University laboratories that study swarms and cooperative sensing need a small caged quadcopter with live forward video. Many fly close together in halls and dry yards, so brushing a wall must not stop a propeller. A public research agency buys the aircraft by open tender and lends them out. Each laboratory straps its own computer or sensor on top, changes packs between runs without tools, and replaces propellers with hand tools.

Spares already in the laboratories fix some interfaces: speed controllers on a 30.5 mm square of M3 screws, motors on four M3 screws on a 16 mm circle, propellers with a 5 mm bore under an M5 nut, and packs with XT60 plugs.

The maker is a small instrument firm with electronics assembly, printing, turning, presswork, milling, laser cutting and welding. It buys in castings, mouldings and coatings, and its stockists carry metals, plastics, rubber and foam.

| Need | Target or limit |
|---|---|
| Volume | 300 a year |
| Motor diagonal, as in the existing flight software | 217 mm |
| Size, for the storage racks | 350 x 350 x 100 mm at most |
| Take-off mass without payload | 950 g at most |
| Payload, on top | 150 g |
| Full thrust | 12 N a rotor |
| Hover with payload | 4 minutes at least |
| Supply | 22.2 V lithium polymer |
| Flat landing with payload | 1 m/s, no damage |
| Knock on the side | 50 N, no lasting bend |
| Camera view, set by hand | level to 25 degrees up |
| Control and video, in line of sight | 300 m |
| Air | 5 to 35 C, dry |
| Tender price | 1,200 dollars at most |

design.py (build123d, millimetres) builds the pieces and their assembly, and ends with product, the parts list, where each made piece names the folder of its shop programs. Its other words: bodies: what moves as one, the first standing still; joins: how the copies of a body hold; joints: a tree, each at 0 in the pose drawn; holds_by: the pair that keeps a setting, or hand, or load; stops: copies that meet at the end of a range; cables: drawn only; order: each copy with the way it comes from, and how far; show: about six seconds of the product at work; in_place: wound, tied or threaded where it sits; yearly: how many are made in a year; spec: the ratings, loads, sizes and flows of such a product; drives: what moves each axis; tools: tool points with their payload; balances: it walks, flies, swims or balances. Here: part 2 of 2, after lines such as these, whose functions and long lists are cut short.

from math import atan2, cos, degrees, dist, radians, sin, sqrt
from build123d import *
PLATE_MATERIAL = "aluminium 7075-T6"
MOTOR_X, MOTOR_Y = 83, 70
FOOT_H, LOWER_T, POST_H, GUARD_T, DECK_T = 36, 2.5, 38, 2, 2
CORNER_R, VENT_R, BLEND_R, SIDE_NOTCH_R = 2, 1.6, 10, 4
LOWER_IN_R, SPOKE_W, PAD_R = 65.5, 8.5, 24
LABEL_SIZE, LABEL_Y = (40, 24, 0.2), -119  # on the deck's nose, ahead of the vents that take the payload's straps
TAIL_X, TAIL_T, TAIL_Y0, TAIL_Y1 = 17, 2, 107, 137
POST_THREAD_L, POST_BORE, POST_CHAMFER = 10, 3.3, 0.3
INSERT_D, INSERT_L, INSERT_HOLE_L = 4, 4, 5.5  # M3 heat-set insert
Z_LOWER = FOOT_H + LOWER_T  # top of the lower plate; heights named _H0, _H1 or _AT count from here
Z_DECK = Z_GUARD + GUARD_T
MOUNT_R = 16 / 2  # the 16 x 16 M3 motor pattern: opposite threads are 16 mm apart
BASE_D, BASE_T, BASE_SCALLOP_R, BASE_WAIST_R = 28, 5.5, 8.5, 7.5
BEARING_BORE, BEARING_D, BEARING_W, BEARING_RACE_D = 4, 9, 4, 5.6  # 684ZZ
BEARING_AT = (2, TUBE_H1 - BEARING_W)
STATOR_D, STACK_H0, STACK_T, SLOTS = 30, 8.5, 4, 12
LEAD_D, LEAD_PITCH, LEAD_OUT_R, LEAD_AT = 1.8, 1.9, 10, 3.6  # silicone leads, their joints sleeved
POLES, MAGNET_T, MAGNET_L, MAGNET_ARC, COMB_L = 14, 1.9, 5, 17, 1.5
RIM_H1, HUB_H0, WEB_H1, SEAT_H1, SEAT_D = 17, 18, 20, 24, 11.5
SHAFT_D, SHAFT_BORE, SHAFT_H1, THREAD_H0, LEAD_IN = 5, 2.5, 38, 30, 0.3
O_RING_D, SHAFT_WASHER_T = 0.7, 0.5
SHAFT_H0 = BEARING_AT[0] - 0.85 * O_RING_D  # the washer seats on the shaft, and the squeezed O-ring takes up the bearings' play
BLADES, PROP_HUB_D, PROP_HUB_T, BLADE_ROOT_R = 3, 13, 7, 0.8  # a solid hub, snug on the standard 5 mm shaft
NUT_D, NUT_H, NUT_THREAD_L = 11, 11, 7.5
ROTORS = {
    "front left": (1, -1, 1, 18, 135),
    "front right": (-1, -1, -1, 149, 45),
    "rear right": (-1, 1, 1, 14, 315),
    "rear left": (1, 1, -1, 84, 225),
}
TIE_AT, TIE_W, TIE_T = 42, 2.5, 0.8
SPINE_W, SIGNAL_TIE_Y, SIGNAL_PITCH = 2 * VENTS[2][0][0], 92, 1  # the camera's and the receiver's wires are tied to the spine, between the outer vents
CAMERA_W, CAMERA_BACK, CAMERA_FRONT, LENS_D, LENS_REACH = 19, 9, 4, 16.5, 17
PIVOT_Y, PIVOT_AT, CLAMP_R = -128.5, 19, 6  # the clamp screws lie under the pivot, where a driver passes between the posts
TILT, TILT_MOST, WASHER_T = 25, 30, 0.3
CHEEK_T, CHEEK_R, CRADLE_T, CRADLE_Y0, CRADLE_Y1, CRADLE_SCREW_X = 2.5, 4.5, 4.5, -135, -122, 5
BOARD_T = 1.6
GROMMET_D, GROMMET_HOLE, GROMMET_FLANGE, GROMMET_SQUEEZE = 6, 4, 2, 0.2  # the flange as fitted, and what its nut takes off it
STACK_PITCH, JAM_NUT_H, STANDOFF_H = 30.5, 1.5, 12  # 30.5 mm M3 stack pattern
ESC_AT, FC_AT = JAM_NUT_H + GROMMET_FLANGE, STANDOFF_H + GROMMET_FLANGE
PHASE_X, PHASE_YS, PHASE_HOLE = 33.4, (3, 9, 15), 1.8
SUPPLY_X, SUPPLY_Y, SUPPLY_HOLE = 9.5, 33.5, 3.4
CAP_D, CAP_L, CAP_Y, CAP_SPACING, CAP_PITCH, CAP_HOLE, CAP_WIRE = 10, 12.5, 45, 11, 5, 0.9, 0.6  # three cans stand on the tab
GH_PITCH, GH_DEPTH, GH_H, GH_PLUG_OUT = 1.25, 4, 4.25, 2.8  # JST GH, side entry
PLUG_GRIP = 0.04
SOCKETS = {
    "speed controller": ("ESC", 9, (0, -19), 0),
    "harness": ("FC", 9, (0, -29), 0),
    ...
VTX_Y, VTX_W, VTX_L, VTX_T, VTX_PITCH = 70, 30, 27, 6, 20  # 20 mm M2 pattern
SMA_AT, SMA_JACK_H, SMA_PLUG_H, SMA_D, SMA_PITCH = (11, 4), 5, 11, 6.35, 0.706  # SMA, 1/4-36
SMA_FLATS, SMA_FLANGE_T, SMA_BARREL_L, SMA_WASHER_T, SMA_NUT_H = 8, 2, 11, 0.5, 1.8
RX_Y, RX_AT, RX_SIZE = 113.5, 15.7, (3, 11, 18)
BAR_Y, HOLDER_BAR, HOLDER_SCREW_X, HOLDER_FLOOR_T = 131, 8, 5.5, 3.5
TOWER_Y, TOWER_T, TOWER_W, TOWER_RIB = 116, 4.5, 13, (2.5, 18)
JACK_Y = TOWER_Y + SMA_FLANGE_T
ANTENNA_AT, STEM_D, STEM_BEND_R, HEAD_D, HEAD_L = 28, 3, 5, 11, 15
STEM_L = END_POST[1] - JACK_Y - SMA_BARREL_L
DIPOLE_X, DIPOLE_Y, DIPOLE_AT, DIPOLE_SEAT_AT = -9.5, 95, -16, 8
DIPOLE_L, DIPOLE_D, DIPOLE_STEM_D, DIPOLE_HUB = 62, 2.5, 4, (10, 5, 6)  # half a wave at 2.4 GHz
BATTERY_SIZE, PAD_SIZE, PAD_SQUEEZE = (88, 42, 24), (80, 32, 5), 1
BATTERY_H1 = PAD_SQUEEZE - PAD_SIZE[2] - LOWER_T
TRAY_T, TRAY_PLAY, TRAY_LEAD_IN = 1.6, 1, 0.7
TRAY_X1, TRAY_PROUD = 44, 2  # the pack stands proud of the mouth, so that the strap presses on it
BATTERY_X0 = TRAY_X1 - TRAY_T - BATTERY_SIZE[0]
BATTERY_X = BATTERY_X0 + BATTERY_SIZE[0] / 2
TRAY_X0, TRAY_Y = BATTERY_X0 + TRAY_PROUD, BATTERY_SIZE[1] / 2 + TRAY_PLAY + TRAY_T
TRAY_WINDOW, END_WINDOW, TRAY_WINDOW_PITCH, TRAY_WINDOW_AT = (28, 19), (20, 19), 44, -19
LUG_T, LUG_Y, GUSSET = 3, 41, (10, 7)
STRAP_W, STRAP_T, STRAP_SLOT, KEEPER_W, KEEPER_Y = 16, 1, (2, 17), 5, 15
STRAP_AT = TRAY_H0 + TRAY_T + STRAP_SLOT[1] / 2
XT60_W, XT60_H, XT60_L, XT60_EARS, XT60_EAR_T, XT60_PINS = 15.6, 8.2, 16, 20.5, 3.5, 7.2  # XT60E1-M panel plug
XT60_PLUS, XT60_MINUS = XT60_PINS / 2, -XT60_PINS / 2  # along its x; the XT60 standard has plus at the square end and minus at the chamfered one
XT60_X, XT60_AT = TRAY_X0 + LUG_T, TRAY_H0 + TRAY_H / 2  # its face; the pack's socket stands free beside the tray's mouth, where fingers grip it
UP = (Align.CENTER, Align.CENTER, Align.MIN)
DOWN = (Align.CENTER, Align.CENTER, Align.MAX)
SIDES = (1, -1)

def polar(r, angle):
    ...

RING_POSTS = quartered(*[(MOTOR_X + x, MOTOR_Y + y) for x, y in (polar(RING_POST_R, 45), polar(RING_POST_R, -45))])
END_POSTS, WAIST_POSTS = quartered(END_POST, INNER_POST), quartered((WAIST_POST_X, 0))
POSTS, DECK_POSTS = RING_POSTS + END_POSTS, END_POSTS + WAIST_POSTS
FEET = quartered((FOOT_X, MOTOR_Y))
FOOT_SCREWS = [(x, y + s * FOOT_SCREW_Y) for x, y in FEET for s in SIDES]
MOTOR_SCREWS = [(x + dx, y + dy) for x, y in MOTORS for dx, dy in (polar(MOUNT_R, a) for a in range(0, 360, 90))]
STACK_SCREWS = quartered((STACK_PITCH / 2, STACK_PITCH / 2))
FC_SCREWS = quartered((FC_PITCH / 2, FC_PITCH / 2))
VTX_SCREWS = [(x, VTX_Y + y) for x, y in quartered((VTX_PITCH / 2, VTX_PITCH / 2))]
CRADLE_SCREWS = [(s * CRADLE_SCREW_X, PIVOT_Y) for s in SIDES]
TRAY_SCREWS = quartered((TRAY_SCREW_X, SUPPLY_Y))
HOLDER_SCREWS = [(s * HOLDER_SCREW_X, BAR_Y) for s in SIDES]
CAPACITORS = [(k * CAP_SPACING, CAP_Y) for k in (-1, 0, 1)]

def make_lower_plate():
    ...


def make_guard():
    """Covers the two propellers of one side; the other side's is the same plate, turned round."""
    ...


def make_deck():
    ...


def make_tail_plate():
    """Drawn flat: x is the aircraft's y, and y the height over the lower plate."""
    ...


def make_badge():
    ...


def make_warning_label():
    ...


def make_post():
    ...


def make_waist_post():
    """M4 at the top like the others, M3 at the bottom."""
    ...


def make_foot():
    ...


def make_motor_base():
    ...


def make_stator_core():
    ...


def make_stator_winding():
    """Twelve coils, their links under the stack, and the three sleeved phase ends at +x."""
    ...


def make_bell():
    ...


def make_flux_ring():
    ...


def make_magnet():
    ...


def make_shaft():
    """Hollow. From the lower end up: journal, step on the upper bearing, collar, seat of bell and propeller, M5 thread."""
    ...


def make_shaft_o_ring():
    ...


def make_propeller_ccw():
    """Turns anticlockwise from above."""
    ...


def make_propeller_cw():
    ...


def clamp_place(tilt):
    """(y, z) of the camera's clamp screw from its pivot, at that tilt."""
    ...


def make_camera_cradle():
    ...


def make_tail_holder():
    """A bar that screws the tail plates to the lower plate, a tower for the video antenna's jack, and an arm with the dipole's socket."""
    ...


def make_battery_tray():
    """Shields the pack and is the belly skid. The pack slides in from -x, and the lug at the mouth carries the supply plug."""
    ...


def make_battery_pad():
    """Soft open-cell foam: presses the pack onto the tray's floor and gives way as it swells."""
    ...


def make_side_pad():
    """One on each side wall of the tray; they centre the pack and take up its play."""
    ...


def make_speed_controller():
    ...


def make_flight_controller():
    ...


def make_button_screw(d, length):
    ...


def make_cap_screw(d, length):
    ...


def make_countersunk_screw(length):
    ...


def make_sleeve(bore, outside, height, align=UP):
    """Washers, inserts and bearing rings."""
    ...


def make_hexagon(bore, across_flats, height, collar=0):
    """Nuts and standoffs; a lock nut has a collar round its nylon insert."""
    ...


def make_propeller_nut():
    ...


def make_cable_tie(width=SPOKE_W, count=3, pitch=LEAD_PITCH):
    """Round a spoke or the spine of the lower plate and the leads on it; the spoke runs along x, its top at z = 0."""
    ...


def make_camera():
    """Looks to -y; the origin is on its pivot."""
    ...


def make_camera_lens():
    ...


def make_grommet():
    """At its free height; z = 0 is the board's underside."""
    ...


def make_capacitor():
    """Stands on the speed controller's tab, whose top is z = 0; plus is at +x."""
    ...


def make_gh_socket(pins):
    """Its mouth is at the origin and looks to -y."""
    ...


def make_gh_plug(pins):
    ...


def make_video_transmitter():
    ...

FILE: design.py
def make_sma_plug():
    """Right-angle plug of the antenna pigtail; the cable leaves to +y."""
    with BuildPart() as plug:
        with BuildSketch():
            RegularPolygon(SMA_FLATS / 2, 6, major_radius=False, rotation=30)
        extrude(amount=SMA_JACK_H + 1)
        Box(6, 6, SMA_PLUG_H, align=UP)
        with Locations(Location((0, 0, SMA_PLUG_H - 2.5), (-90, 0, 0))):
            Cylinder(2, 9, align=UP)
        Cylinder(SMA_D / 2, SMA_JACK_H, align=UP, mode=Mode.SUBTRACT)
    return plug.part


def make_sma_bulkhead():
    """The pigtail's other end; its hexagon bears on z = 0."""
    with BuildPart() as jack:
        with BuildSketch():
            RegularPolygon(SMA_FLATS / 2, 6, major_radius=False)
        extrude(amount=-SMA_FLANGE_T)
        Cylinder(2, 6, align=DOWN)
        Cylinder(SMA_D / 2, SMA_BARREL_L, align=UP)
    return jack.part


def make_video_antenna():
    """Its plug seats on the jack's end at the origin; the stiff stem runs to +y and bends down into the head."""
    with BuildPart() as antenna:
        with Locations((0, STEM_L, -STEM_BEND_R)):
            Cylinder(HEAD_D / 2, HEAD_L, align=DOWN)
        fillet(antenna.edges().filter_by(GeomType.CIRCLE), 2)
        with BuildLine() as stem:
            FilletPolyline((0, 1, 0), (0, STEM_L, 0), (0, STEM_L, -STEM_BEND_R - 1), radius=STEM_BEND_R)
        with BuildSketch(Plane.XZ.offset(-1)):
            Circle(STEM_D / 2)
        sweep(path=stem.line)
        with BuildSketch(Plane.XZ.offset(SMA_JACK_H)):
            RegularPolygon(SMA_FLATS / 2, 6, major_radius=False)
        extrude(amount=-SMA_JACK_H - 3)
        with Locations(Plane.XZ):
            Cylinder(SMA_D / 2, SMA_JACK_H, align=UP, mode=Mode.SUBTRACT)
    return antenna.part


def make_receiver():
    with BuildPart() as receiver:
        Box(*RX_SIZE)
        fillet(receiver.edges().filter_by(Axis.X), 1)
    return receiver.part


def make_receiver_antenna():
    """T dipole; the origin is between its arms, and its soft stem rises to the seat in the tail holder."""
    with BuildPart() as antenna:
        Cylinder(DIPOLE_D / 2, DIPOLE_L, rotation=(0, 90, 0))
        fillet(antenna.edges().filter_by(GeomType.CIRCLE), 1)
        Box(*DIPOLE_HUB)
        Cylinder(DIPOLE_STEM_D / 2, DIPOLE_SEAT_AT - DIPOLE_AT, align=UP)
    return antenna.part


def xt60_nose(grip=0):
    """The keyed section of an XT60 pair; the chamfered end, at -x, is minus."""
    with BuildSketch(mode=Mode.PRIVATE) as nose:
        Rectangle(XT60_W - 2.2 + grip, XT60_H - 2.2 + grip)
        chamfer(nose.vertices().group_by(Axis.X)[0], 2)
    return nose.sketch


def make_xt60_panel_plug():
    """Its face lies on z = 0."""
    with BuildPart() as plug:
        Box(XT60_W, XT60_H, XT60_L - 4, align=DOWN)
        with BuildSketch():
            SlotOverall(XT60_EARS + 6.5, XT60_H)
            with GridLocations(XT60_EARS, 0, 2, 1):
                Circle(2.5 / 2, mode=Mode.SUBTRACT)
        extrude(amount=-XT60_EAR_T)
        with GridLocations(XT60_PINS, 0, 2, 1):
            Cylinder(2.2, XT60_L, align=DOWN)
        extrude(xt60_nose(), amount=-7.5, mode=Mode.SUBTRACT)
    return plug.part


def make_xt60_socket():
    with BuildPart() as socket:
        Box(XT60_W - 0.4, XT60_H, XT60_L, align=UP)
        chamfer(socket.edges().filter_by(Axis.Z).group_by(Axis.X)[0], 2.5)
        extrude(xt60_nose(PLUG_GRIP), amount=-7.5)
    return socket.part


def make_battery():
    with BuildPart() as battery:
        Box(*BATTERY_SIZE, align=DOWN)
        fillet(battery.edges(), CORNER_R)
    return battery.part


def make_battery_strap():
    """A belt round the tray and the end of the pack."""
    with BuildPart() as strap:
        with BuildSketch():
            with Locations((BATTERY_X0, 0)):
                inside = Rectangle(TRAY_X1 - BATTERY_X0, 2 * TRAY_Y, align=(Align.MIN, Align.CENTER))
            offset(amount=STRAP_T)
            add(inside, mode=Mode.SUBTRACT)
        extrude(amount=STRAP_W / 2, both=True)
    return strap.part


# ================================================================ places
def above(x, y, h=0, turn=0):
    """A place on the lower plate, or h over it."""
    return Location((x, y, Z_LOWER + h), (0, 0, turn))


def below(x, y, h=-LOWER_T):
    """The same, upside down: a screw from underneath."""
    return Location((x, y, Z_LOWER + h), (180, 0, 0))


def aft(x, y, h):
    """A part whose z points to the tail."""
    return Location((x, y, Z_LOWER + h), (-90, 0, 0))


def sideways(side, x, y, h):
    """A part whose z points outward."""
    return Location((side * x, y, Z_LOWER + h), (0, side * 90, 0))


def socket_place(name):
    board, _, (x, y), turn = SOCKETS[name]
    return above(x, y, BOARD_T + {"ESC": ESC_AT, "FC": FC_AT}[board], turn)


STATORS = [above(sx * MOTOR_X, sy * MOTOR_Y, 0, leads) for sx, sy, _, _, leads in ROTORS.values()]
BASES = [place * Rot(0, 0, 45) for place in STATORS]
BELLS = [above(sx * MOTOR_X, sy * MOTOR_Y, 0, blade) for sx, sy, _, blade, _ in ROTORS.values()]
SENSES = [row[2] for row in ROTORS.values()]
CAMERA = Location((0, PIVOT_Y, Z_LOWER + PIVOT_AT), (-TILT, 0, 0))
CAMERA_SCREWS = [(s, PIVOT_Y + y, PIVOT_AT + z) for y, z in ((0, 0), clamp_place(TILT)) for s in SIDES]
GROMMETS = [(x, y, h) for places, h in ((STACK_SCREWS, ESC_AT), (FC_SCREWS, FC_AT)) for x, y in places]
HARNESS_ENDS = ("speed controller", "harness")
SUPPLY_PLUG = sideways(-1, -XT60_X, SUPPLY_Y, XT60_AT) * Rot(0, 0, 180)  # minus is uppermost, so the leads reach their pads without crossing

if __name__ == "__main__":
    guard, post, waist_post, foot, tail_plate = make_guard(), make_post(), make_waist_post(), make_foot(), make_tail_plate()
    base, core, winding, bell = make_motor_base(), make_stator_core(), make_stator_winding(), make_bell()
    flux_ring, magnet, shaft, propeller_nut = make_flux_ring(), make_magnet(), make_shaft(), make_propeller_nut()
    o_ring, propeller_ccw, propeller_cw = make_shaft_o_ring(), make_propeller_ccw(), make_propeller_cw()
    outer_ring, inner_ring = make_sleeve(BEARING_RACE_D + 0.3, BEARING_D, BEARING_W), make_sleeve(BEARING_BORE, BEARING_RACE_D, BEARING_W)
    shaft_washer, insert = make_sleeve(2.6, 5.5, SHAFT_WASHER_T, DOWN), make_sleeve(3, INSERT_D, INSERT_L, DOWN)
    m4x10, m3x6, m3x8, m3x25, m25x5 = (make_button_screw(*size) for size in ((4, 10), (3, 6), (3, 8), (3, 25), (2.5, 5)))
    m2x6, m25x6, m2_washer = make_cap_screw(2, 6), make_cap_screw(2.5, 6), make_sleeve(2.2, 5, WASHER_T)
    flush_m3x6, flush_m3x8, stack_screw = map(make_countersunk_screw, (6, 8, 14))
    lock_nut, jam_nut, standoff = make_hexagon(3, 5.5, 2.4, 1.6), make_hexagon(3, 5.5, JAM_NUT_H), make_hexagon(3, 5.5, STANDOFF_H)
    grommet, tie, capacitor, side_pad = make_grommet(), make_cable_tie(), make_capacitor(), make_side_pad()
    signal_tie = make_cable_tie(SPINE_W, 4, SIGNAL_PITCH)
    sockets, plugs = ({name: make(pins) for name, (_, pins, _, _) in SOCKETS.items()} for make in (make_gh_socket, make_gh_plug))
    assembly = Compound(children=[
        above(0, 0, -LOWER_T) * make_lower_plate(),  # Lower plate-1
        *[above(0, 0, POST_H, turn) * guard for turn in (0, 180)],  # Guard
        Location((0, 0, Z_DECK)) * make_deck(),  # Deck-1
        Location((0, 0, Z_DECK + DECK_T)) * make_badge(),  # Badge-1
        Location((0, LABEL_Y, Z_DECK + DECK_T)) * make_warning_label(),  # Warning label-1
        *[above(x, y) * post for x, y in POSTS],  # Post
        *[above(x, y) * waist_post for x, y in WAIST_POSTS],  # Waist post
        *[above(x, y, POST_H + GUARD_T) * m4x10 for x, y in RING_POSTS],  # Guard screw
        *[above(x, y, POST_H + GUARD_T + DECK_T) * m4x10 for x, y in DECK_POSTS],  # Deck screw
        *[below(x, y) * m4x10 for x, y in POSTS],  # Post screw
        *[below(x, y) * flush_m3x8 for x, y in WAIST_POSTS],  # Waist screw
        *[Location((x, y, 0), (0, 0, 180 if y > 0 else 0)) * foot for x, y in FEET],  # Foot
        *[above(x, y, -LOWER_T) * insert for x, y in FOOT_SCREWS],  # Foot insert
        *[above(x, y) * flush_m3x6 for x, y in FOOT_SCREWS],  # Foot screw
        *[place * base for place in BASES],  # Motor base
        *[place * core for place in STATORS],  # Stator core
        *[place * winding for place in STATORS],  # Stator winding
        *[place * Pos(0, 0, h) * outer_ring for place in STATORS for h in BEARING_AT],  # Bearing outer ring
        *[place * Pos(0, 0, h) * inner_ring for place in BELLS for h in BEARING_AT],  # Bearing inner ring
        *[place * shaft for place in BELLS],  # Shaft
        *[place * bell for place in BELLS],  # Bell
        *[place * flux_ring for place in BELLS],  # Flux ring
        *[place * Rot(0, 0, k * 360 / POLES) * magnet for place in BELLS for k in range(POLES)],  # Magnet
        *[place * Pos(0, 0, (SHAFT_H0 + BEARING_AT[0]) / 2) * o_ring for place in BELLS],  # Shaft O-ring
        *[place * Pos(0, 0, SHAFT_H0) * shaft_washer for place in BELLS],  # Shaft washer
        *[place * Location((0, 0, SHAFT_H0 - SHAFT_WASHER_T), (180, 0, 0)) * m25x5 for place in BELLS],  # Shaft screw
        *[place * Pos(0, 0, SEAT_H1) * propeller_ccw for place, sense in zip(BELLS, SENSES) if sense > 0],  # Propeller CCW
        *[place * Pos(0, 0, SEAT_H1) * propeller_cw for place, sense in zip(BELLS, SENSES) if sense < 0],  # Propeller CW
        *[place * Pos(0, 0, SEAT_H1 + PROP_HUB_T) * propeller_nut for place in BELLS],  # Propeller nut
        *[below(x, y) * m3x8 for x, y in MOTOR_SCREWS],  # Motor screw
        *[place * Pos(TIE_AT, 0, 0) * tie for place in STATORS],  # Cable tie
        *[above(0, s * SIGNAL_TIE_Y, 0, 90) * signal_tie for s in SIDES],  # Signal tie
        *[below(x, y) * stack_screw for x, y in STACK_SCREWS],  # Stack screw
        *[above(x, y) * jam_nut for x, y in STACK_SCREWS],  # Jam nut
        *[below(x, y) * m3x25 for x, y in FC_SCREWS],  # Standoff screw
        *[above(x, y) * standoff for x, y in FC_SCREWS],  # Standoff
        *[above(x, y, h) * grommet for x, y, h in GROMMETS],  # Grommet
        *[above(x, y, h + BOARD_T + GROMMET_FLANGE) * lock_nut for x, y, h in GROMMETS],  # Stack nut
        above(0, 0, ESC_AT) * make_speed_controller(),  # Speed controller-1
        *[above(x, y, ESC_AT + BOARD_T) * capacitor for x, y in CAPACITORS],  # Capacitor
        above(0, 0, FC_AT) * make_flight_controller(),  # Flight controller-1
        *[socket_place(name) * sockets["harness"] for name in HARNESS_ENDS],  # Harness socket
        *[socket_place(name) * plugs["harness"] for name in HARNESS_ENDS],  # Harness plug
        socket_place("camera") * sockets["camera"],  # Camera socket-1
        socket_place("camera") * plugs["camera"],  # Camera plug-1
        socket_place("video") * sockets["video"],  # Video socket-1
        socket_place("video") * plugs["video"],  # Video plug-1
        socket_place("receiver") * sockets["receiver"],  # Signal socket-1
        socket_place("receiver") * plugs["receiver"],  # Signal plug-1
        above(0, VTX_Y) * make_video_transmitter(),  # Video transmitter-1
        *[below(x, y) * m2x6 for x, y in VTX_SCREWS],  # Transmitter screw
        above(SMA_AT[0], VTX_Y + SMA_AT[1], VTX_T) * make_sma_plug(),  # SMA plug-1
        above(0, 0) * make_camera_cradle(),  # Camera cradle-1
        *[below(x, y, 0) * insert for x, y in CRADLE_SCREWS],  # Cradle insert
        *[below(x, y) * m3x6 for x, y in CRADLE_SCREWS],  # Cradle screw
        CAMERA * make_camera(),  # Camera-1
        CAMERA * make_camera_lens(),  # Camera lens-1
        *[sideways(s, CAMERA_W / 2 + CHEEK_T, y, h) * m2_washer for s, y, h in CAMERA_SCREWS],  # Camera washer
        *[sideways(s, CAMERA_W / 2 + CHEEK_T + WASHER_T, y, h) * m2x6 for s, y, h in CAMERA_SCREWS],  # Camera screw
        *[Location(Plane.YZ.offset(s * TAIL_X - TAIL_T / 2)) * Pos(0, Z_LOWER) * tail_plate for s in SIDES],  # Tail plate
        above(0, 0) * make_tail_holder(),  # Tail holder-1
        *[place * insert for place in (*(sideways(s, TAIL_X - TAIL_T / 2, BAR_Y, HOLDER_BAR / 2) for s in SIDES), *(below(x, y, 0) for x, y in HOLDER_SCREWS))],  # Holder insert
        *[place * m3x6 for place in (*(sideways(s, TAIL_X + TAIL_T / 2, BAR_Y, HOLDER_BAR / 2) for s in SIDES), *(below(x, y) for x, y in HOLDER_SCREWS))],  # Holder screw
        aft(0, JACK_Y, ANTENNA_AT) * make_sma_bulkhead(),  # SMA bulkhead-1
        aft(0, TOWER_Y + TOWER_T, ANTENNA_AT) * make_sleeve(SMA_D + 0.15, 10, SMA_WASHER_T),  # SMA washer-1
        aft(0, TOWER_Y + TOWER_T + SMA_WASHER_T, ANTENNA_AT) * make_hexagon(SMA_D, SMA_FLATS, SMA_NUT_H),  # SMA nut-1
        above(0, JACK_Y + SMA_BARREL_L, ANTENNA_AT) * make_video_antenna(),  # Video antenna-1
        above(RX_SIZE[0] / 2 + TAIL_T / 2 - TAIL_X, RX_Y, RX_AT) * make_receiver(),  # Receiver-1
        above(DIPOLE_X, DIPOLE_Y, DIPOLE_AT) * make_receiver_antenna(),  # Receiver antenna-1
        above(0, 0) * make_battery_tray(),  # Battery tray-1
        *[above(x, y, -LOWER_T) * insert for x, y in TRAY_SCREWS],  # Tray insert
        *[above(x, y) * flush_m3x6 for x, y in TRAY_SCREWS],  # Tray screw
        SUPPLY_PLUG * make_xt60_panel_plug(),  # Supply plug-1
        *[SUPPLY_PLUG * Pos(s * XT60_EARS / 2, 0, LUG_T) * m25x6 for s in SIDES],  # Supply plug screw
        SUPPLY_PLUG * make_xt60_socket(),  # Battery socket-1
        above(BATTERY_X, 0, -LOWER_T - PAD_SIZE[2]) * make_battery_pad(),  # Battery pad-1
        *[above(0, s * (TRAY_Y - TRAY_T), TRAY_WINDOW_AT) * Rot(s * 90, 0, 0) * side_pad for s in SIDES],  # Side pad
        above(BATTERY_X, 0, BATTERY_H1) * make_battery(),  # Battery-1
        above(0, 0, STRAP_AT) * make_battery_strap(),  # Battery strap-1
    ])


def copies(name, count, first=1):
    return [f"{name}-{k}" for k in range(first, first + count)]


def made(folder, material, finish, **more):
    return {"folder": folder, "material": material, "finish": finish, **more}


def bought(name, material, finish, grams, **more):
    return {"bought": name, "material": material, "finish": finish, "grams": grams, **more}


def screw(size):
    return {"bought": size, "finish": "blackened steel"}


def thread(male, d, pitch, start, end):
    return {"male": male, "d": d, "pitch": pitch, "from": list(start), "to": list(end)}


def tapped(d, pitch, start, end):
    return thread(False, d, pitch, start, end)


def put(names, way=(0, 0, 1), travel=45):
    return {"put": [names] if isinstance(names, str) else names, "from": list(way), "travel": travel}


def cable(d, finish, *points):
    """Through (x, y, height over the lower plate, direction), on the frame unless a body follows."""
    return {"d": d, "finish": finish, "through": [[body[0] if body else "frame", [x, y, Z_LOWER + h], list(way)] for x, y, h, way, *body in points]}


def under_tie(side, lane):
    """A wire's two points under the signal tie at the nose (-1) or the tail (1), in that lane from the middle."""
    return [(lane * SIGNAL_PITCH, side * (SIGNAL_TIE_Y + s * TIE_W / 2), SIGNAL_PITCH / 2, (0, side, 0)) for s in (-1, 1)]


CARBON, BLACK = "#3a3a3c anodised", "#202022 plastic"
BLACK_WIRE, RED_WIRE, PALE_WIRE, YELLOW_WIRE = "black rubber", "#b5463a rubber", "#d8d5ce rubber", "#d9b630 rubber"
FROM_ABOVE, FROM_BELOW, FORWARD, BACKWARD, TO_LEFT, TO_RIGHT = (0, 0, 1), (0, 0, -1), (0, -1, 0), (0, 1, 0), (1, 0, 0), (-1, 0, 0)
MOTOR = "brushless outrunner motor 3004, 1750 KV, 25.2 V, 20 A and 35 A for 10 s, N42SH magnets, balanced, shaft 5 with M5, four M3 on a 16 mm circle, with leads"
PROPELLER = "three-blade propeller 5 x 3 inch, bore 5, balanced"
TIE = "cable tie 2.5 x 100, nylon, 80 N"
CAMERA_UNIT = "FPV micro camera 19 mm, M12 lens, 5 V 0.6 W"
PROPELLERS = ["Propeller CCW-1", "Propeller CW-1", "Propeller CCW-2", "Propeller CW-2"]
PORTS = [("Harness", 1), ("Harness", 2), ("Camera", 1), ("Video", 1), ("Signal", 1)]  # in the order of SOCKETS
SOCKET_COPIES = [(f"{port} socket-{k}", f"{port} plug-{k}") for port, k in PORTS]
rotor_bodies, motor_steps, motor_leads = {}, [], []

for k, (name, place) in enumerate(zip(ROTORS, STATORS), 1):
    fixed = [*(f"{piece}-{k}" for piece in ("Motor base", "Stator core", "Stator winding")), *copies("Bearing outer ring", 2, 2 * k - 1)]
    turning = [*(f"{piece}-{k}" for piece in ("Shaft", "Bell", "Flux ring", "Shaft O-ring", "Shaft washer", "Shaft screw")),
               *copies("Bearing inner ring", 2, 2 * k - 1), *copies("Magnet", POLES, POLES * (k - 1) + 1)]
    rotor_bodies[f"{name} rotor"] = [*turning, PROPELLERS[k - 1], f"Propeller nut-{k}"]
    motor_steps.append(put(fixed + turning))
    sx, sy = ROTORS[name][:2]
    inward = (-sx, -sy, 0)
    for lane, pad_y in zip((-1, 0, 1), PHASE_YS):
        run = [(place * Pos(r, -sx * sy * lane * LEAD_PITCH, h)).position
               for r, h in ((LEAD_OUT_R + 0.4, LEAD_AT), (PAD_R - 2, LEAD_PITCH / 2), (TIE_AT, LEAD_PITCH / 2), (TIE_AT + 14, LEAD_PITCH / 2))]
        motor_leads.append(cable(LEAD_D, BLACK_WIRE, *[(p.X, p.Y, p.Z - Z_LOWER, inward) for p in run],
                                 (sx * (PHASE_X + 3.5), sy * (pad_y + 4), ESC_AT + BOARD_T + 1.3, inward), (sx * PHASE_X, sy * pad_y, ESC_AT + BOARD_T + LEAD_D / 2, inward)))

ESC_PLUG_AT, FC_PLUG_AT = ESC_AT + BOARD_T + GH_H / 2, FC_AT + BOARD_T + GH_H / 2
MOUTH = {name: (x, y + (GH_PLUG_OUT if turn else -GH_PLUG_OUT)) for name, (_, _, (x, y), turn) in SOCKETS.items()}
CAMERA_TAIL = (CAMERA * Pos(0, CAMERA_BACK, 4)).position
OVER_CAPS_AT, RX_TOP_AT = ESC_AT + BOARD_T + CAP_L + 3, RX_AT + RX_SIZE[2] / 2
supply_leads, signal_leads = [], []
for s, pin, colour in ((1, XT60_PLUS, RED_WIRE), (-1, XT60_MINUS, BLACK_WIRE)):  # the speed controller's plus pad is at +x
    pin_at, pack_y, pack_at = (SUPPLY_PLUG * Pos(pin, 0, 0)).position.Z - Z_LOWER, 5 - 2 * s, BATTERY_H1 - 4
    supply_leads += [
        cable(4.5, colour, (XT60_X + XT60_L, SUPPLY_Y, pin_at, TO_LEFT), (s * SUPPLY_X, SUPPLY_Y, ESC_AT, FROM_ABOVE)),
        cable(3.6, colour, (XT60_X - XT60_L, SUPPLY_Y, pin_at, TO_RIGHT), (XT60_X - XT60_L - 18 - 2 * s, (SUPPLY_Y + pack_y) / 2, (pin_at + pack_at) / 2, (0, -1, 0.2 + 0.1 * s)),
              (XT60_X - XT60_L, pack_y, pack_at, TO_LEFT), (BATTERY_X0, pack_y, pack_at, TO_LEFT)),
    ]
for k, colour in enumerate((BLACK_WIRE, PALE_WIRE, RED_WIRE)):
    x, y = MOUTH["camera"]
    lane = (k - 1) * GH_PITCH
    signal_leads.append(cable(1, colour, (x + lane, y, FC_PLUG_AT, FORWARD), (9 + lane, -62, 11, (-0.3, -1, -0.1)), *under_tie(-1, k - 1),
                              (lane, -115, 8, FROM_ABOVE),  # slack for tilting
                              (lane, CAMERA_TAIL.Y, CAMERA_TAIL.Z - Z_LOWER, (0, -cos(radians(TILT)), sin(radians(TILT))), "camera")))
for k, colour in enumerate((RED_WIRE, BLACK_WIRE, YELLOW_WIRE, PALE_WIRE)):
    lane = (k - 1.5) * GH_PITCH
    (vx, vy), (rx, ry) = MOUTH["video"], MOUTH["receiver"]
    signal_leads += [
        cable(0.9, colour, (vx + (k - 2) * GH_PITCH, vy, FC_PLUG_AT, BACKWARD), (12 + lane, CAP_Y + 3, OVER_CAPS_AT, BACKWARD), (12 + lane, VTX_Y - VTX_L / 2 + 3, VTX_T, FROM_BELOW)),
        cable(0.9, colour, (rx + lane, ry, FC_PLUG_AT, BACKWARD), (-13 + lane, CAP_Y, OVER_CAPS_AT, BACKWARD),
              (-2 + lane, VTX_Y + VTX_L / 2, VTX_T + 2, (0.2, 1, -1)), *under_tie(1, k - 1.5),
              (rx / 2 + lane, DIPOLE_Y + 7, RX_AT / 2 + lane, (-1, 0.6, 1)), (rx, RX_Y - RX_SIZE[1] / 2, RX_AT + lane, BACKWARD)),
    ]
for k, colour in enumerate([RED_WIRE] * 2 + [BLACK_WIRE] * 2 + [PALE_WIRE] * 4 + [YELLOW_WIRE]):
    lane = (k - 4) * GH_PITCH
    y0, y1 = MOUTH["speed controller"][1], MOUTH["harness"][1]
    signal_leads.append(cable(0.9, colour, (lane, y0, ESC_PLUG_AT, FORWARD), (lane, y1 - 1, ESC_PLUG_AT, FORWARD),
                              (lane, y1 - 6, (ESC_PLUG_AT + FC_PLUG_AT) / 2, FROM_ABOVE), (lane, y1, FC_PLUG_AT, BACKWARD)))
aerial_leads = [
    cable(2.5, BLACK_WIRE, (SMA_AT[0], VTX_Y + SMA_AT[1] + 9, VTX_T + SMA_PLUG_H - 2.5, BACKWARD), (0, JACK_Y - 6, ANTENNA_AT, BACKWARD)),
    cable(1.1, PALE_WIRE, (RX_SIZE[0] / 2 + TAIL_T / 2 - TAIL_X, RX_Y - 3, RX_TOP_AT, FROM_ABOVE), (-12, RX_Y - 10, RX_TOP_AT + 7, FORWARD),
          (DIPOLE_X, DIPOLE_Y, RX_TOP_AT - 2, FROM_BELOW), (DIPOLE_X, DIPOLE_Y, DIPOLE_SEAT_AT, FROM_BELOW)),
]

product = {
    "name": "Caged FPV quadcopter, 217 mm",
    "yearly": 300,
    "pieces": {
        "Lower plate": made("lower_plate", PLATE_MATERIAL, CARBON),
        "Guard": made("guard", PLATE_MATERIAL, CARBON),
        "Deck": made("deck", PLATE_MATERIAL, CARBON),
        "Tail plate": made("tail_plate", PLATE_MATERIAL, CARBON),
        "Badge": made("badge", "ABS", "#7d8187 plastic"),
        "Post": made("post", "aluminium 6061-T6", "black anodised", threads=[tapped(4, 0.7, (0, 0, 0), (0, 0, POST_THREAD_L)), tapped(4, 0.7, (0, 0, POST_H), (0, 0, POST_H - POST_THREAD_L))]),
        "Waist post": made("waist_post", "aluminium 6061-T6", "black anodised", threads=[tapped(3, 0.5, (0, 0, 0), (0, 0, POST_THREAD_L)), tapped(4, 0.7, (0, 0, POST_H), (0, 0, POST_H - POST_THREAD_L))]),
        "Foot": made("foot", "TPU", "#2c2c2e plastic"),
        "Camera cradle": made("camera_cradle", "PA12", BLACK),
        "Tail holder": made("tail_holder", "PA12", BLACK),
        "Battery tray": made("battery_tray", "PA12", BLACK),
        "Battery pad": made("battery_pad", "foam", "black rubber"),
        "Side pad": made("side_pad", "foam", "black rubber"),
        "Speed controller": made("speed_controller", "FR4", BLACK),
        "Flight controller": made("flight_controller", "FR4", BLACK),
        # Screws that go into metal are set with thread locker, all but the camera's; it is listed as no join
        "Guard screw": screw("ISO7380 M4x10 with thread lock"),
        "Deck screw": screw("ISO7380 M4x10 with thread lock"),
        "Post screw": screw("ISO7380 M4x10 with thread lock"),
        "Waist screw": screw("ISO10642 M3x8"),
        "Foot screw": screw("ISO10642 M3x6"),
        "Motor screw": screw("ISO7380 M3x8"),
        "Stack screw": screw("ISO10642 M3x14"),
        "Standoff screw": screw("ISO7380 M3x25"),
        "Tray screw": screw("ISO10642 M3x6"),
        "Cradle screw": screw("ISO7380 M3x6"),
        "Holder screw": screw("ISO7380 M3x6"),
        "Supply plug screw": screw("ISO4762 M2.5x6"),
        "Transmitter screw": screw("ISO4762 M2x6"),
        "Camera screw": screw("ISO4762 M2x6"),
        "Camera washer": {"bought": "ISO7089 M2", "finish": "blackened steel"},
        "Stack nut": {"bought": "ISO10511 M3"},
        "Jam nut": {"bought": "ISO4035 M3"},
        "Tray insert": {"bought": "INSERT M3x4"},
        "Foot insert": {"bought": "INSERT M3x4"},
        "Cradle insert": {"bought": "INSERT M3x4"},
        "Holder insert": {"bought": "INSERT M3x4"},
        "Motor base": bought(MOTOR, "aluminium", "black anodised", 5, threads=[tapped(3, 0.5, (*polar(MOUNT_R, a), 0), (*polar(MOUNT_R, a), BASE_T)) for a in range(0, 360, 90)]),
        "Stator core": bought(MOTOR, "electrical steel", "#30342f paint", 10.1),
        "Stator winding": bought(MOTOR, "enamelled copper", "copper", 5.6),
        "Bearing outer ring": bought(MOTOR, "bearing steel", "steel", 0.65),
        "Bearing inner ring": bought(MOTOR, "bearing steel", "steel", 0.35),
        "Shaft": bought(MOTOR, "titanium", "#5a5a5e anodised", 2.1, threads=[thread(True, SHAFT_D, 0.8, (0, 0, SHAFT_H1), (0, 0, THREAD_H0))]),
        "Bell": bought(MOTOR, "aluminium", "#7a5248 anodised", 4.5),
        "Flux ring": bought(MOTOR, "steel", "#2f3d45 paint", 6.8),
        "Magnet": bought(MOTOR, "neodymium", "nickel", 0.34),
        "Shaft O-ring": bought(MOTOR, "rubber NBR", "black rubber", 0.01),
        "Shaft washer": bought(MOTOR, "brass", "brass", 0.08),
        "Shaft screw": bought(MOTOR, "steel", "blackened steel", 0.3),
        "Propeller CCW": bought(f"{PROPELLER}, anticlockwise", "PC", "#6e6862 clear plastic", 4.1),
        "Propeller CW": bought(f"{PROPELLER}, clockwise", "PC", "#6e6862 clear plastic", 4.1),
        "Propeller nut": bought("propeller cap nut M5, nylon insert, hexagon socket", "aluminium", "#3a3434 anodised", 1.5, threads=[tapped(5, 0.8, (0, 0, 0), (0, 0, NUT_THREAD_L))]),
        "Cable tie": bought(TIE, "PA66", BLACK, 0.15, flexible=True),
        "Signal tie": bought(TIE, "PA66", BLACK, 0.15, flexible=True),
        "Grommet": bought("M3 soft-mount grommet 6 x 6", "silicone", "#c9a850 rubber", 0.12),
        "Standoff": bought("hexagon standoff M3 x 12, threaded through, aluminium", "aluminium", "black anodised", 0.6, threads=[tapped(3, 0.5, (0, 0, 0), (0, 0, STANDOFF_H))]),
        "Capacitor": bought("polymer electrolytic capacitor 330 uF 35 V, 14 milliohms, 4 A ripple, radial, 10 x 12.5", "aluminium", "aluminium", 1.6),
        "Harness socket": bought("JST GH socket SM09B-GHS-TB, 9 pins", "PA9T", "#ece6d6 plastic", 0.3),
        "Harness plug": bought("JST GH plug GHR-09V-S on its lead", "PBT", "white plastic", 0.4),
        "Camera socket": bought("JST GH socket SM03B-GHS-TB, 3 pins", "PA9T", "#ece6d6 plastic", 0.15),
        "Camera plug": bought("JST GH plug GHR-03V-S on its lead", "PBT", "white plastic", 0.6),
        "Video socket": bought("JST GH socket SM05B-GHS-TB, 5 pins", "PA9T", "#ece6d6 plastic", 0.2),
        "Video plug": bought("JST GH plug GHR-05V-S on its lead", "PBT", "white plastic", 0.6),
        "Signal socket": bought("JST GH socket SM04B-GHS-TB, 4 pins", "PA9T", "#ece6d6 plastic", 0.2),
        "Signal plug": bought("JST GH plug GHR-04V-S on its lead", "PBT", "white plastic", 0.6),
        "Camera": bought(CAMERA_UNIT, "ABS", "#18181a plastic", 7, threads=[tapped(2, 0.4, (s * CAMERA_W / 2, 0, z), (s * (CAMERA_W / 2 - 4), 0, z)) for s in SIDES for z in (0, -CLAMP_R)]),
        "Camera lens": bought(CAMERA_UNIT, "glass", "#20241c plastic", 0.5),
        "Video transmitter": bought("video transmitter 5.8 GHz 400 mW, 7 to 36 V 3 W, 20 x 20 M2", "aluminium", "black anodised", 8, threads=[
            *(tapped(2, 0.4, (x, y - VTX_Y, 0), (x, y - VTX_Y, 4)) for x, y in VTX_SCREWS), thread(True, SMA_D, SMA_PITCH, (*SMA_AT, VTX_T + SMA_JACK_H), (*SMA_AT, VTX_T))]),
        "SMA plug": bought("SMA right-angle plug on an RG316 pigtail", "brass", "gold", 3, threads=[tapped(SMA_D, SMA_PITCH, (0, 0, 0), (0, 0, SMA_JACK_H))]),
        "SMA bulkhead": bought("SMA bulkhead jack on an RG316 pigtail", "brass", "gold", 2.5, threads=[thread(True, SMA_D, SMA_PITCH, (0, 0, SMA_BARREL_L), (0, 0, 0))]),
        "SMA washer": bought("toothed lock washer 1/4 inch for an SMA jack", "brass", "gold", 0.15),
        "SMA nut": bought("panel nut 1/4-36 for an SMA jack", "brass", "gold", 0.35, threads=[tapped(SMA_D, SMA_PITCH, (0, 0, 0), (0, 0, SMA_NUT_H))]),
        "Video antenna": bought("right-angle antenna 5.8 GHz, circularly polarised, SMA", "ABS", BLACK, 4, threads=[tapped(SMA_D, SMA_PITCH, (0, -SMA_JACK_H, 0), (0, 0, 0))]),
        "Receiver": bought("radio receiver 2.4 GHz, serial output, 5 V 0.5 W, in heat-shrink sleeve", "FR4", BLACK, 0.8),
        "Receiver antenna": bought("T dipole antenna 2.4 GHz, moulded in soft PVC, U.FL lead", "PVC", BLACK, 1.2),
        "Supply plug": bought("XT60E1-M panel plug, 60 A, 180 A for 10 s", "PA66", BLACK, 4.5, threads=[tapped(2.5, 0.45, (s * XT60_EARS / 2, 0, -XT60_EAR_T), (s * XT60_EARS / 2, 0, 0)) for s in SIDES]),
        "Battery socket": bought("XT60 socket on the battery lead", "PA66", BLACK, 4),
        "Battery": bought("lithium polymer pack 6S 22.2 V 1100 mAh, 100C and 120C for 10 s, with an 80 mm lead and a balance lead", "lithium polymer", BLACK, 170),
        "Battery strap": bought("hook-and-loop battery strap 16 x 330", "webbing", "black fabric", 4, flexible=True),
        "Warning label": bought("self-adhesive vinyl label 40 x 24, printed: Disarm before touching. Unplug pack before reaching into cage.", "PVC", "#d9b630 plastic", 0.3),
    },
    "bodies": {"frame": [], **rotor_bodies, "camera": ["Camera-1", "Camera lens-1", *copies("Camera washer", 4), *copies("Camera screw", 4)]},
    "joins": [
        *([tie, "Lower plate-1", "tie"] for tie in copies("Cable tie", 4) + copies("Signal tie", 2)),
        # The knurled inserts are melted in, not pressed cold
        *([insert, f"Foot-{k // 2 + 1}", "press"] for k, insert in enumerate(copies("Foot insert", 8))),
        *([insert, "Camera cradle-1", "press"] for insert in copies("Cradle insert", 2)),
        *([insert, "Tail holder-1", "press"] for insert in copies("Holder insert", 4)),
        *([insert, "Battery tray-1", "press"] for insert in copies("Tray insert", 4)),
        *([socket, "Flight controller-1" if k else "Speed controller-1", "solder"] for k, (socket, _) in enumerate(SOCKET_COPIES)),
        *([plug, socket, "press"] for socket, plug in SOCKET_COPIES),  # each is held by its own latch
        ["Camera lens-1", "Camera-1", "glue"],
        *([can, "Speed controller-1", "solder"] for can in copies("Capacitor", len(CAPACITORS))),
        ["Battery socket-1", "Supply plug-1", "press"],
        ["Receiver-1", "Tail plate-2", "glue"],  # on double-sided tape
        ["Receiver antenna-1", "Tail holder-1", "glue"],
        ["Badge-1", "Deck-1", "glue"],
        ["Warning label-1", "Deck-1", "glue"],
        ["Battery pad-1", "Lower plate-1", "glue"],
        *([pad, "Battery tray-1", "glue"] for pad in copies("Side pad", 2)),
        ["Battery strap-1", "Battery tray-1", "tie"],
    ],
    "joints": [
        *({"name": name, "type": "hinge", "on": "frame", "moves": f"{name} rotor", "at": [sx * MOTOR_X, sy * MOTOR_Y, Z_LOWER + STACK_H0], "axis": [0, 0, sense]}
          for name, (sx, sy, sense, _, _) in ROTORS.items()),
        {"name": "camera tilt", "type": "hinge", "on": "frame", "moves": "camera", "at": [0, PIVOT_Y, Z_LOWER + PIVOT_AT], "axis": [-1, 0, 0],
         "range": [-TILT, TILT_MOST - TILT], "holds_by": ["Camera cradle-1", "Camera-1"]},  # slacken the four screws, tilt, tighten
    ],
    "stops": [{"joint": "camera tilt", "at": at, "between": ["Camera screw-3", "Camera cradle-1"]} for at in (-TILT, TILT_MOST - TILT)],
    # 1750 rpm/V gives 0.0055 N m an ampere. The propeller takes 0.026 N m for the 2.1 N of hover at 12,500 rpm, and 0.15 N m for 12 N at 30,000 rpm,
    # which asks for 19 V; a full pack gives 20.5 V at that current.
    "drives": [{"joint": name, "by": [f"Stator core-{k}", f"Flux ring-{k}"], "rated": 0.08, "peak": 0.16, "speed": 180000} for k, name in enumerate(ROTORS, 1)],
    "tools": [{"on": "Deck-1", "at": [0, 0, Z_DECK + DECK_T], "payload_kg": 0.15}],
    "balances": True,
    # Rails and what they reach:
    #   VBAT 22.2 V (25.2 V full): pack > XT60 > two 12 AWG leads > shunt > the speed controller's planes. 8.7 A in hover (6 minutes), 59 A at
    #   the rated torque (XT60 60 A, pack 110 A) and 117 A at the peak (XT60 180 A and pack 132 A for 10 s).
    #   On those planes: four 10 uF ceramics at each half bridge (about 190 uF in all at this voltage), three polymer cans that take 1.3 A of ripple
    #   each in hover and 3.8 A at the rated torque, and a 5 kW suppressor that holds 30 A of braking current under 35 V.
    #   Each motor, 14.7 A rated and 29 A peak: three 20 AWG leads from its own bridge of six MOSFETs with 10 ohm gate resistors; back EMF is read, so there is no encoder or brake.
    #   On the speed controller, 12 V for the gate drivers and 3.3 V for the processors.
    #   Harness, 9 wires: two of VBAT behind a 2 A fuse, two of ground, four throttle lines that also report speed, and the shunt's reading.
    #   5 V 2 A from the flight controller's converter: camera (3 wires), companion computer port, and the buzzer, which a timer drives at 4 kHz.
    #   4.5 V through one diode from that and one from USB, so that neither feeds the other: receiver (4 wires) and the 3.3 V regulator of
    #   processor, gyroscope, barometer and on-screen display.
    #   VBAT 0.2 A: video transmitter (4 wires). No rail is joined to the frame.
    #   Stop: the radio's disarm switch and the lost-link failsafe cut all four throttles; the XT60 cuts the supply.
    #   The motor rail has no fuse, since one that blew would drop the aircraft. The flight controller holds the shunt's current to 120 A, and to
    #   60 A after 10 s; it shows volts and used charge in the video, and sounds the buzzer for a low pack.
    #   The pack's balance lead is tucked under the strap, and the XT60's joints are sleeved; neither is drawn
    "cables": motor_leads + supply_leads + signal_leads + aerial_leads,
    "order": [
        {"put": ["Lower plate-1"]},
        *motor_steps,
        put(copies("Motor screw", 16), FROM_BELOW, 15),
        {"put": copies("Cable tie", 4), "in_place": "tied"},
        put(copies("Stack screw", 4), FROM_BELOW, 20),
        put(copies("Jam nut", 4), travel=15),
        put(copies("Standoff screw", 4), FROM_BELOW, 30),
        put(copies("Standoff", 4), travel=25),
        put("Battery pad-1", FROM_BELOW, 10),
        {"group": "tray", "steps": [{"put": ["Battery tray-1"]}, put(copies("Tray insert", 4), travel=10), put(copies("Side pad", 2), travel=30)]},
        put("@tray", FROM_BELOW, 20),
        put(copies("Tray screw", 4), travel=15),
        # The supply leads and their plug are soldered to the preheated board on the bench, black to the plug's chamfered end; their polarity is
        # metered, and they go down through the lead window with the board.
        {"group": "speed controller", "steps": [
            {"put": ["Speed controller-1"]}, put(["Harness socket-1", *copies("Capacitor", len(CAPACITORS))], travel=10), put(copies("Grommet", 4), travel=10)]},
        put("@speed controller"),
        put(copies("Stack nut", 4), travel=10),  # the motors' leads are then soldered to the pads along its open sides
        put("Supply plug-1", BACKWARD, 20),
        put(copies("Supply plug screw", 2), TO_RIGHT, 15),
        put("Harness plug-1", FORWARD, 8),
        {"group": "flight controller", "steps": [
            {"put": ["Flight controller-1"]}, put([socket for socket, _ in SOCKET_COPIES[1:]], travel=10), put(copies("Grommet", 4, 5), travel=10)]},
        put("@flight controller"),
        put(copies("Stack nut", 4, 5), travel=10),
        put("Video transmitter-1"),
        put(copies("Transmitter screw", 4), FROM_BELOW, 15),
        {"group": "tail", "steps": [
            {"put": ["Tail holder-1"]}, put("Holder insert-1", TO_LEFT, 10), put("Holder insert-2", TO_RIGHT, 10), put(copies("Holder insert", 2, 3), FROM_BELOW, 10),
            put("SMA bulkhead-1", FORWARD, 20), put("SMA washer-1", BACKWARD, 15), put("SMA nut-1", BACKWARD, 15), put("Video antenna-1", BACKWARD, 15),
            put("Tail plate-1", TO_LEFT, 10), put("Tail plate-2", TO_RIGHT, 10), put("Holder screw-1", TO_LEFT, 10), put("Holder screw-2", TO_RIGHT, 10),
            put("Receiver-1", travel=35)]},
        put("@tail"),
        put(copies("Holder screw", 2, 3), FROM_BELOW, 15),
        put("Receiver antenna-1", FROM_BELOW, 20),  # its lead goes up through the socket first, and is plugged onto the receiver
        put("SMA plug-1", travel=15),  # it comes in with the tail, on the jack's short pigtail
        {"group": "camera", "steps": [
            {"put": ["Camera cradle-1"]}, put(copies("Cradle insert", 2), FROM_BELOW, 10), put(["Camera-1", "Camera lens-1"], travel=25),
            *(put([f"{piece}-{k}", f"{piece}-{k + 2}"], (s, 0, 0), 10) for piece in ("Camera washer", "Camera screw") for k, s in enumerate(SIDES, 1))]},
        put("@camera"),
        put(copies("Cradle screw", 2), FROM_BELOW, 15),
        put(["Harness plug-2", "Camera plug-1"], FORWARD, 8),
        put(["Video plug-1", "Signal plug-1"], BACKWARD, 8),
        {"put": copies("Signal tie", 2), "in_place": "tied"},  # the wires' spare length is first drawn through toward nose and tail, away from the blades
        *(step for k in range(1, 5) for step in (
            {"group": f"foot {k}", "steps": [{"put": [f"Foot-{k}"]}, put(copies("Foot insert", 2, 2 * k - 1), travel=10)]}, put(f"@foot {k}", FROM_BELOW, 20))),
        put(copies("Foot screw", 8), travel=15),
        put(copies("Post", len(POSTS)) + copies("Waist post", len(WAIST_POSTS))),
        put(copies("Post screw", len(POSTS)) + copies("Waist screw", len(WAIST_POSTS)), FROM_BELOW, 15),
        put(PROPELLERS, travel=25),
        put(copies("Propeller nut", 4), travel=15),
        put(copies("Guard", 2), travel=15),
        put(copies("Guard screw", len(RING_POSTS)), travel=15),
        put("Deck-1", travel=15),
        put(copies("Deck screw", len(DECK_POSTS)), travel=15),
        put(["Badge-1", "Warning label-1"], travel=10),
        put("Battery-1", TO_RIGHT, 90),
        {"put": ["Battery strap-1"], "in_place": "threaded"},
        put("Battery socket-1", TO_RIGHT, 20),
    ],
    "show": [
        {"move": {"camera tilt": -TILT}, "seconds": 0.7},
        {"move": {"camera tilt": 0}, "seconds": 0.7},
        {"move": {name: 360 for name in ROTORS}, "seconds": 1.5},
        {"move": {name: 2880 for name in ROTORS}, "seconds": 3.5, "steady": True},
    ],
    "spec": {
        "grams": 740,
        "size": [312, 296, 83],
        "volts": 22.2,
        "mates": [["Lower plate-1", "holes 30.5"], ["Motor base-1", "PCD 16"], ["Shaft-1", "M5"]],
        "loads": [{"on": f"Bell-{k}", "newtons": 12, "way": [0, 0, 1]} for k in range(1, 5)],  # full thrust
    },
}
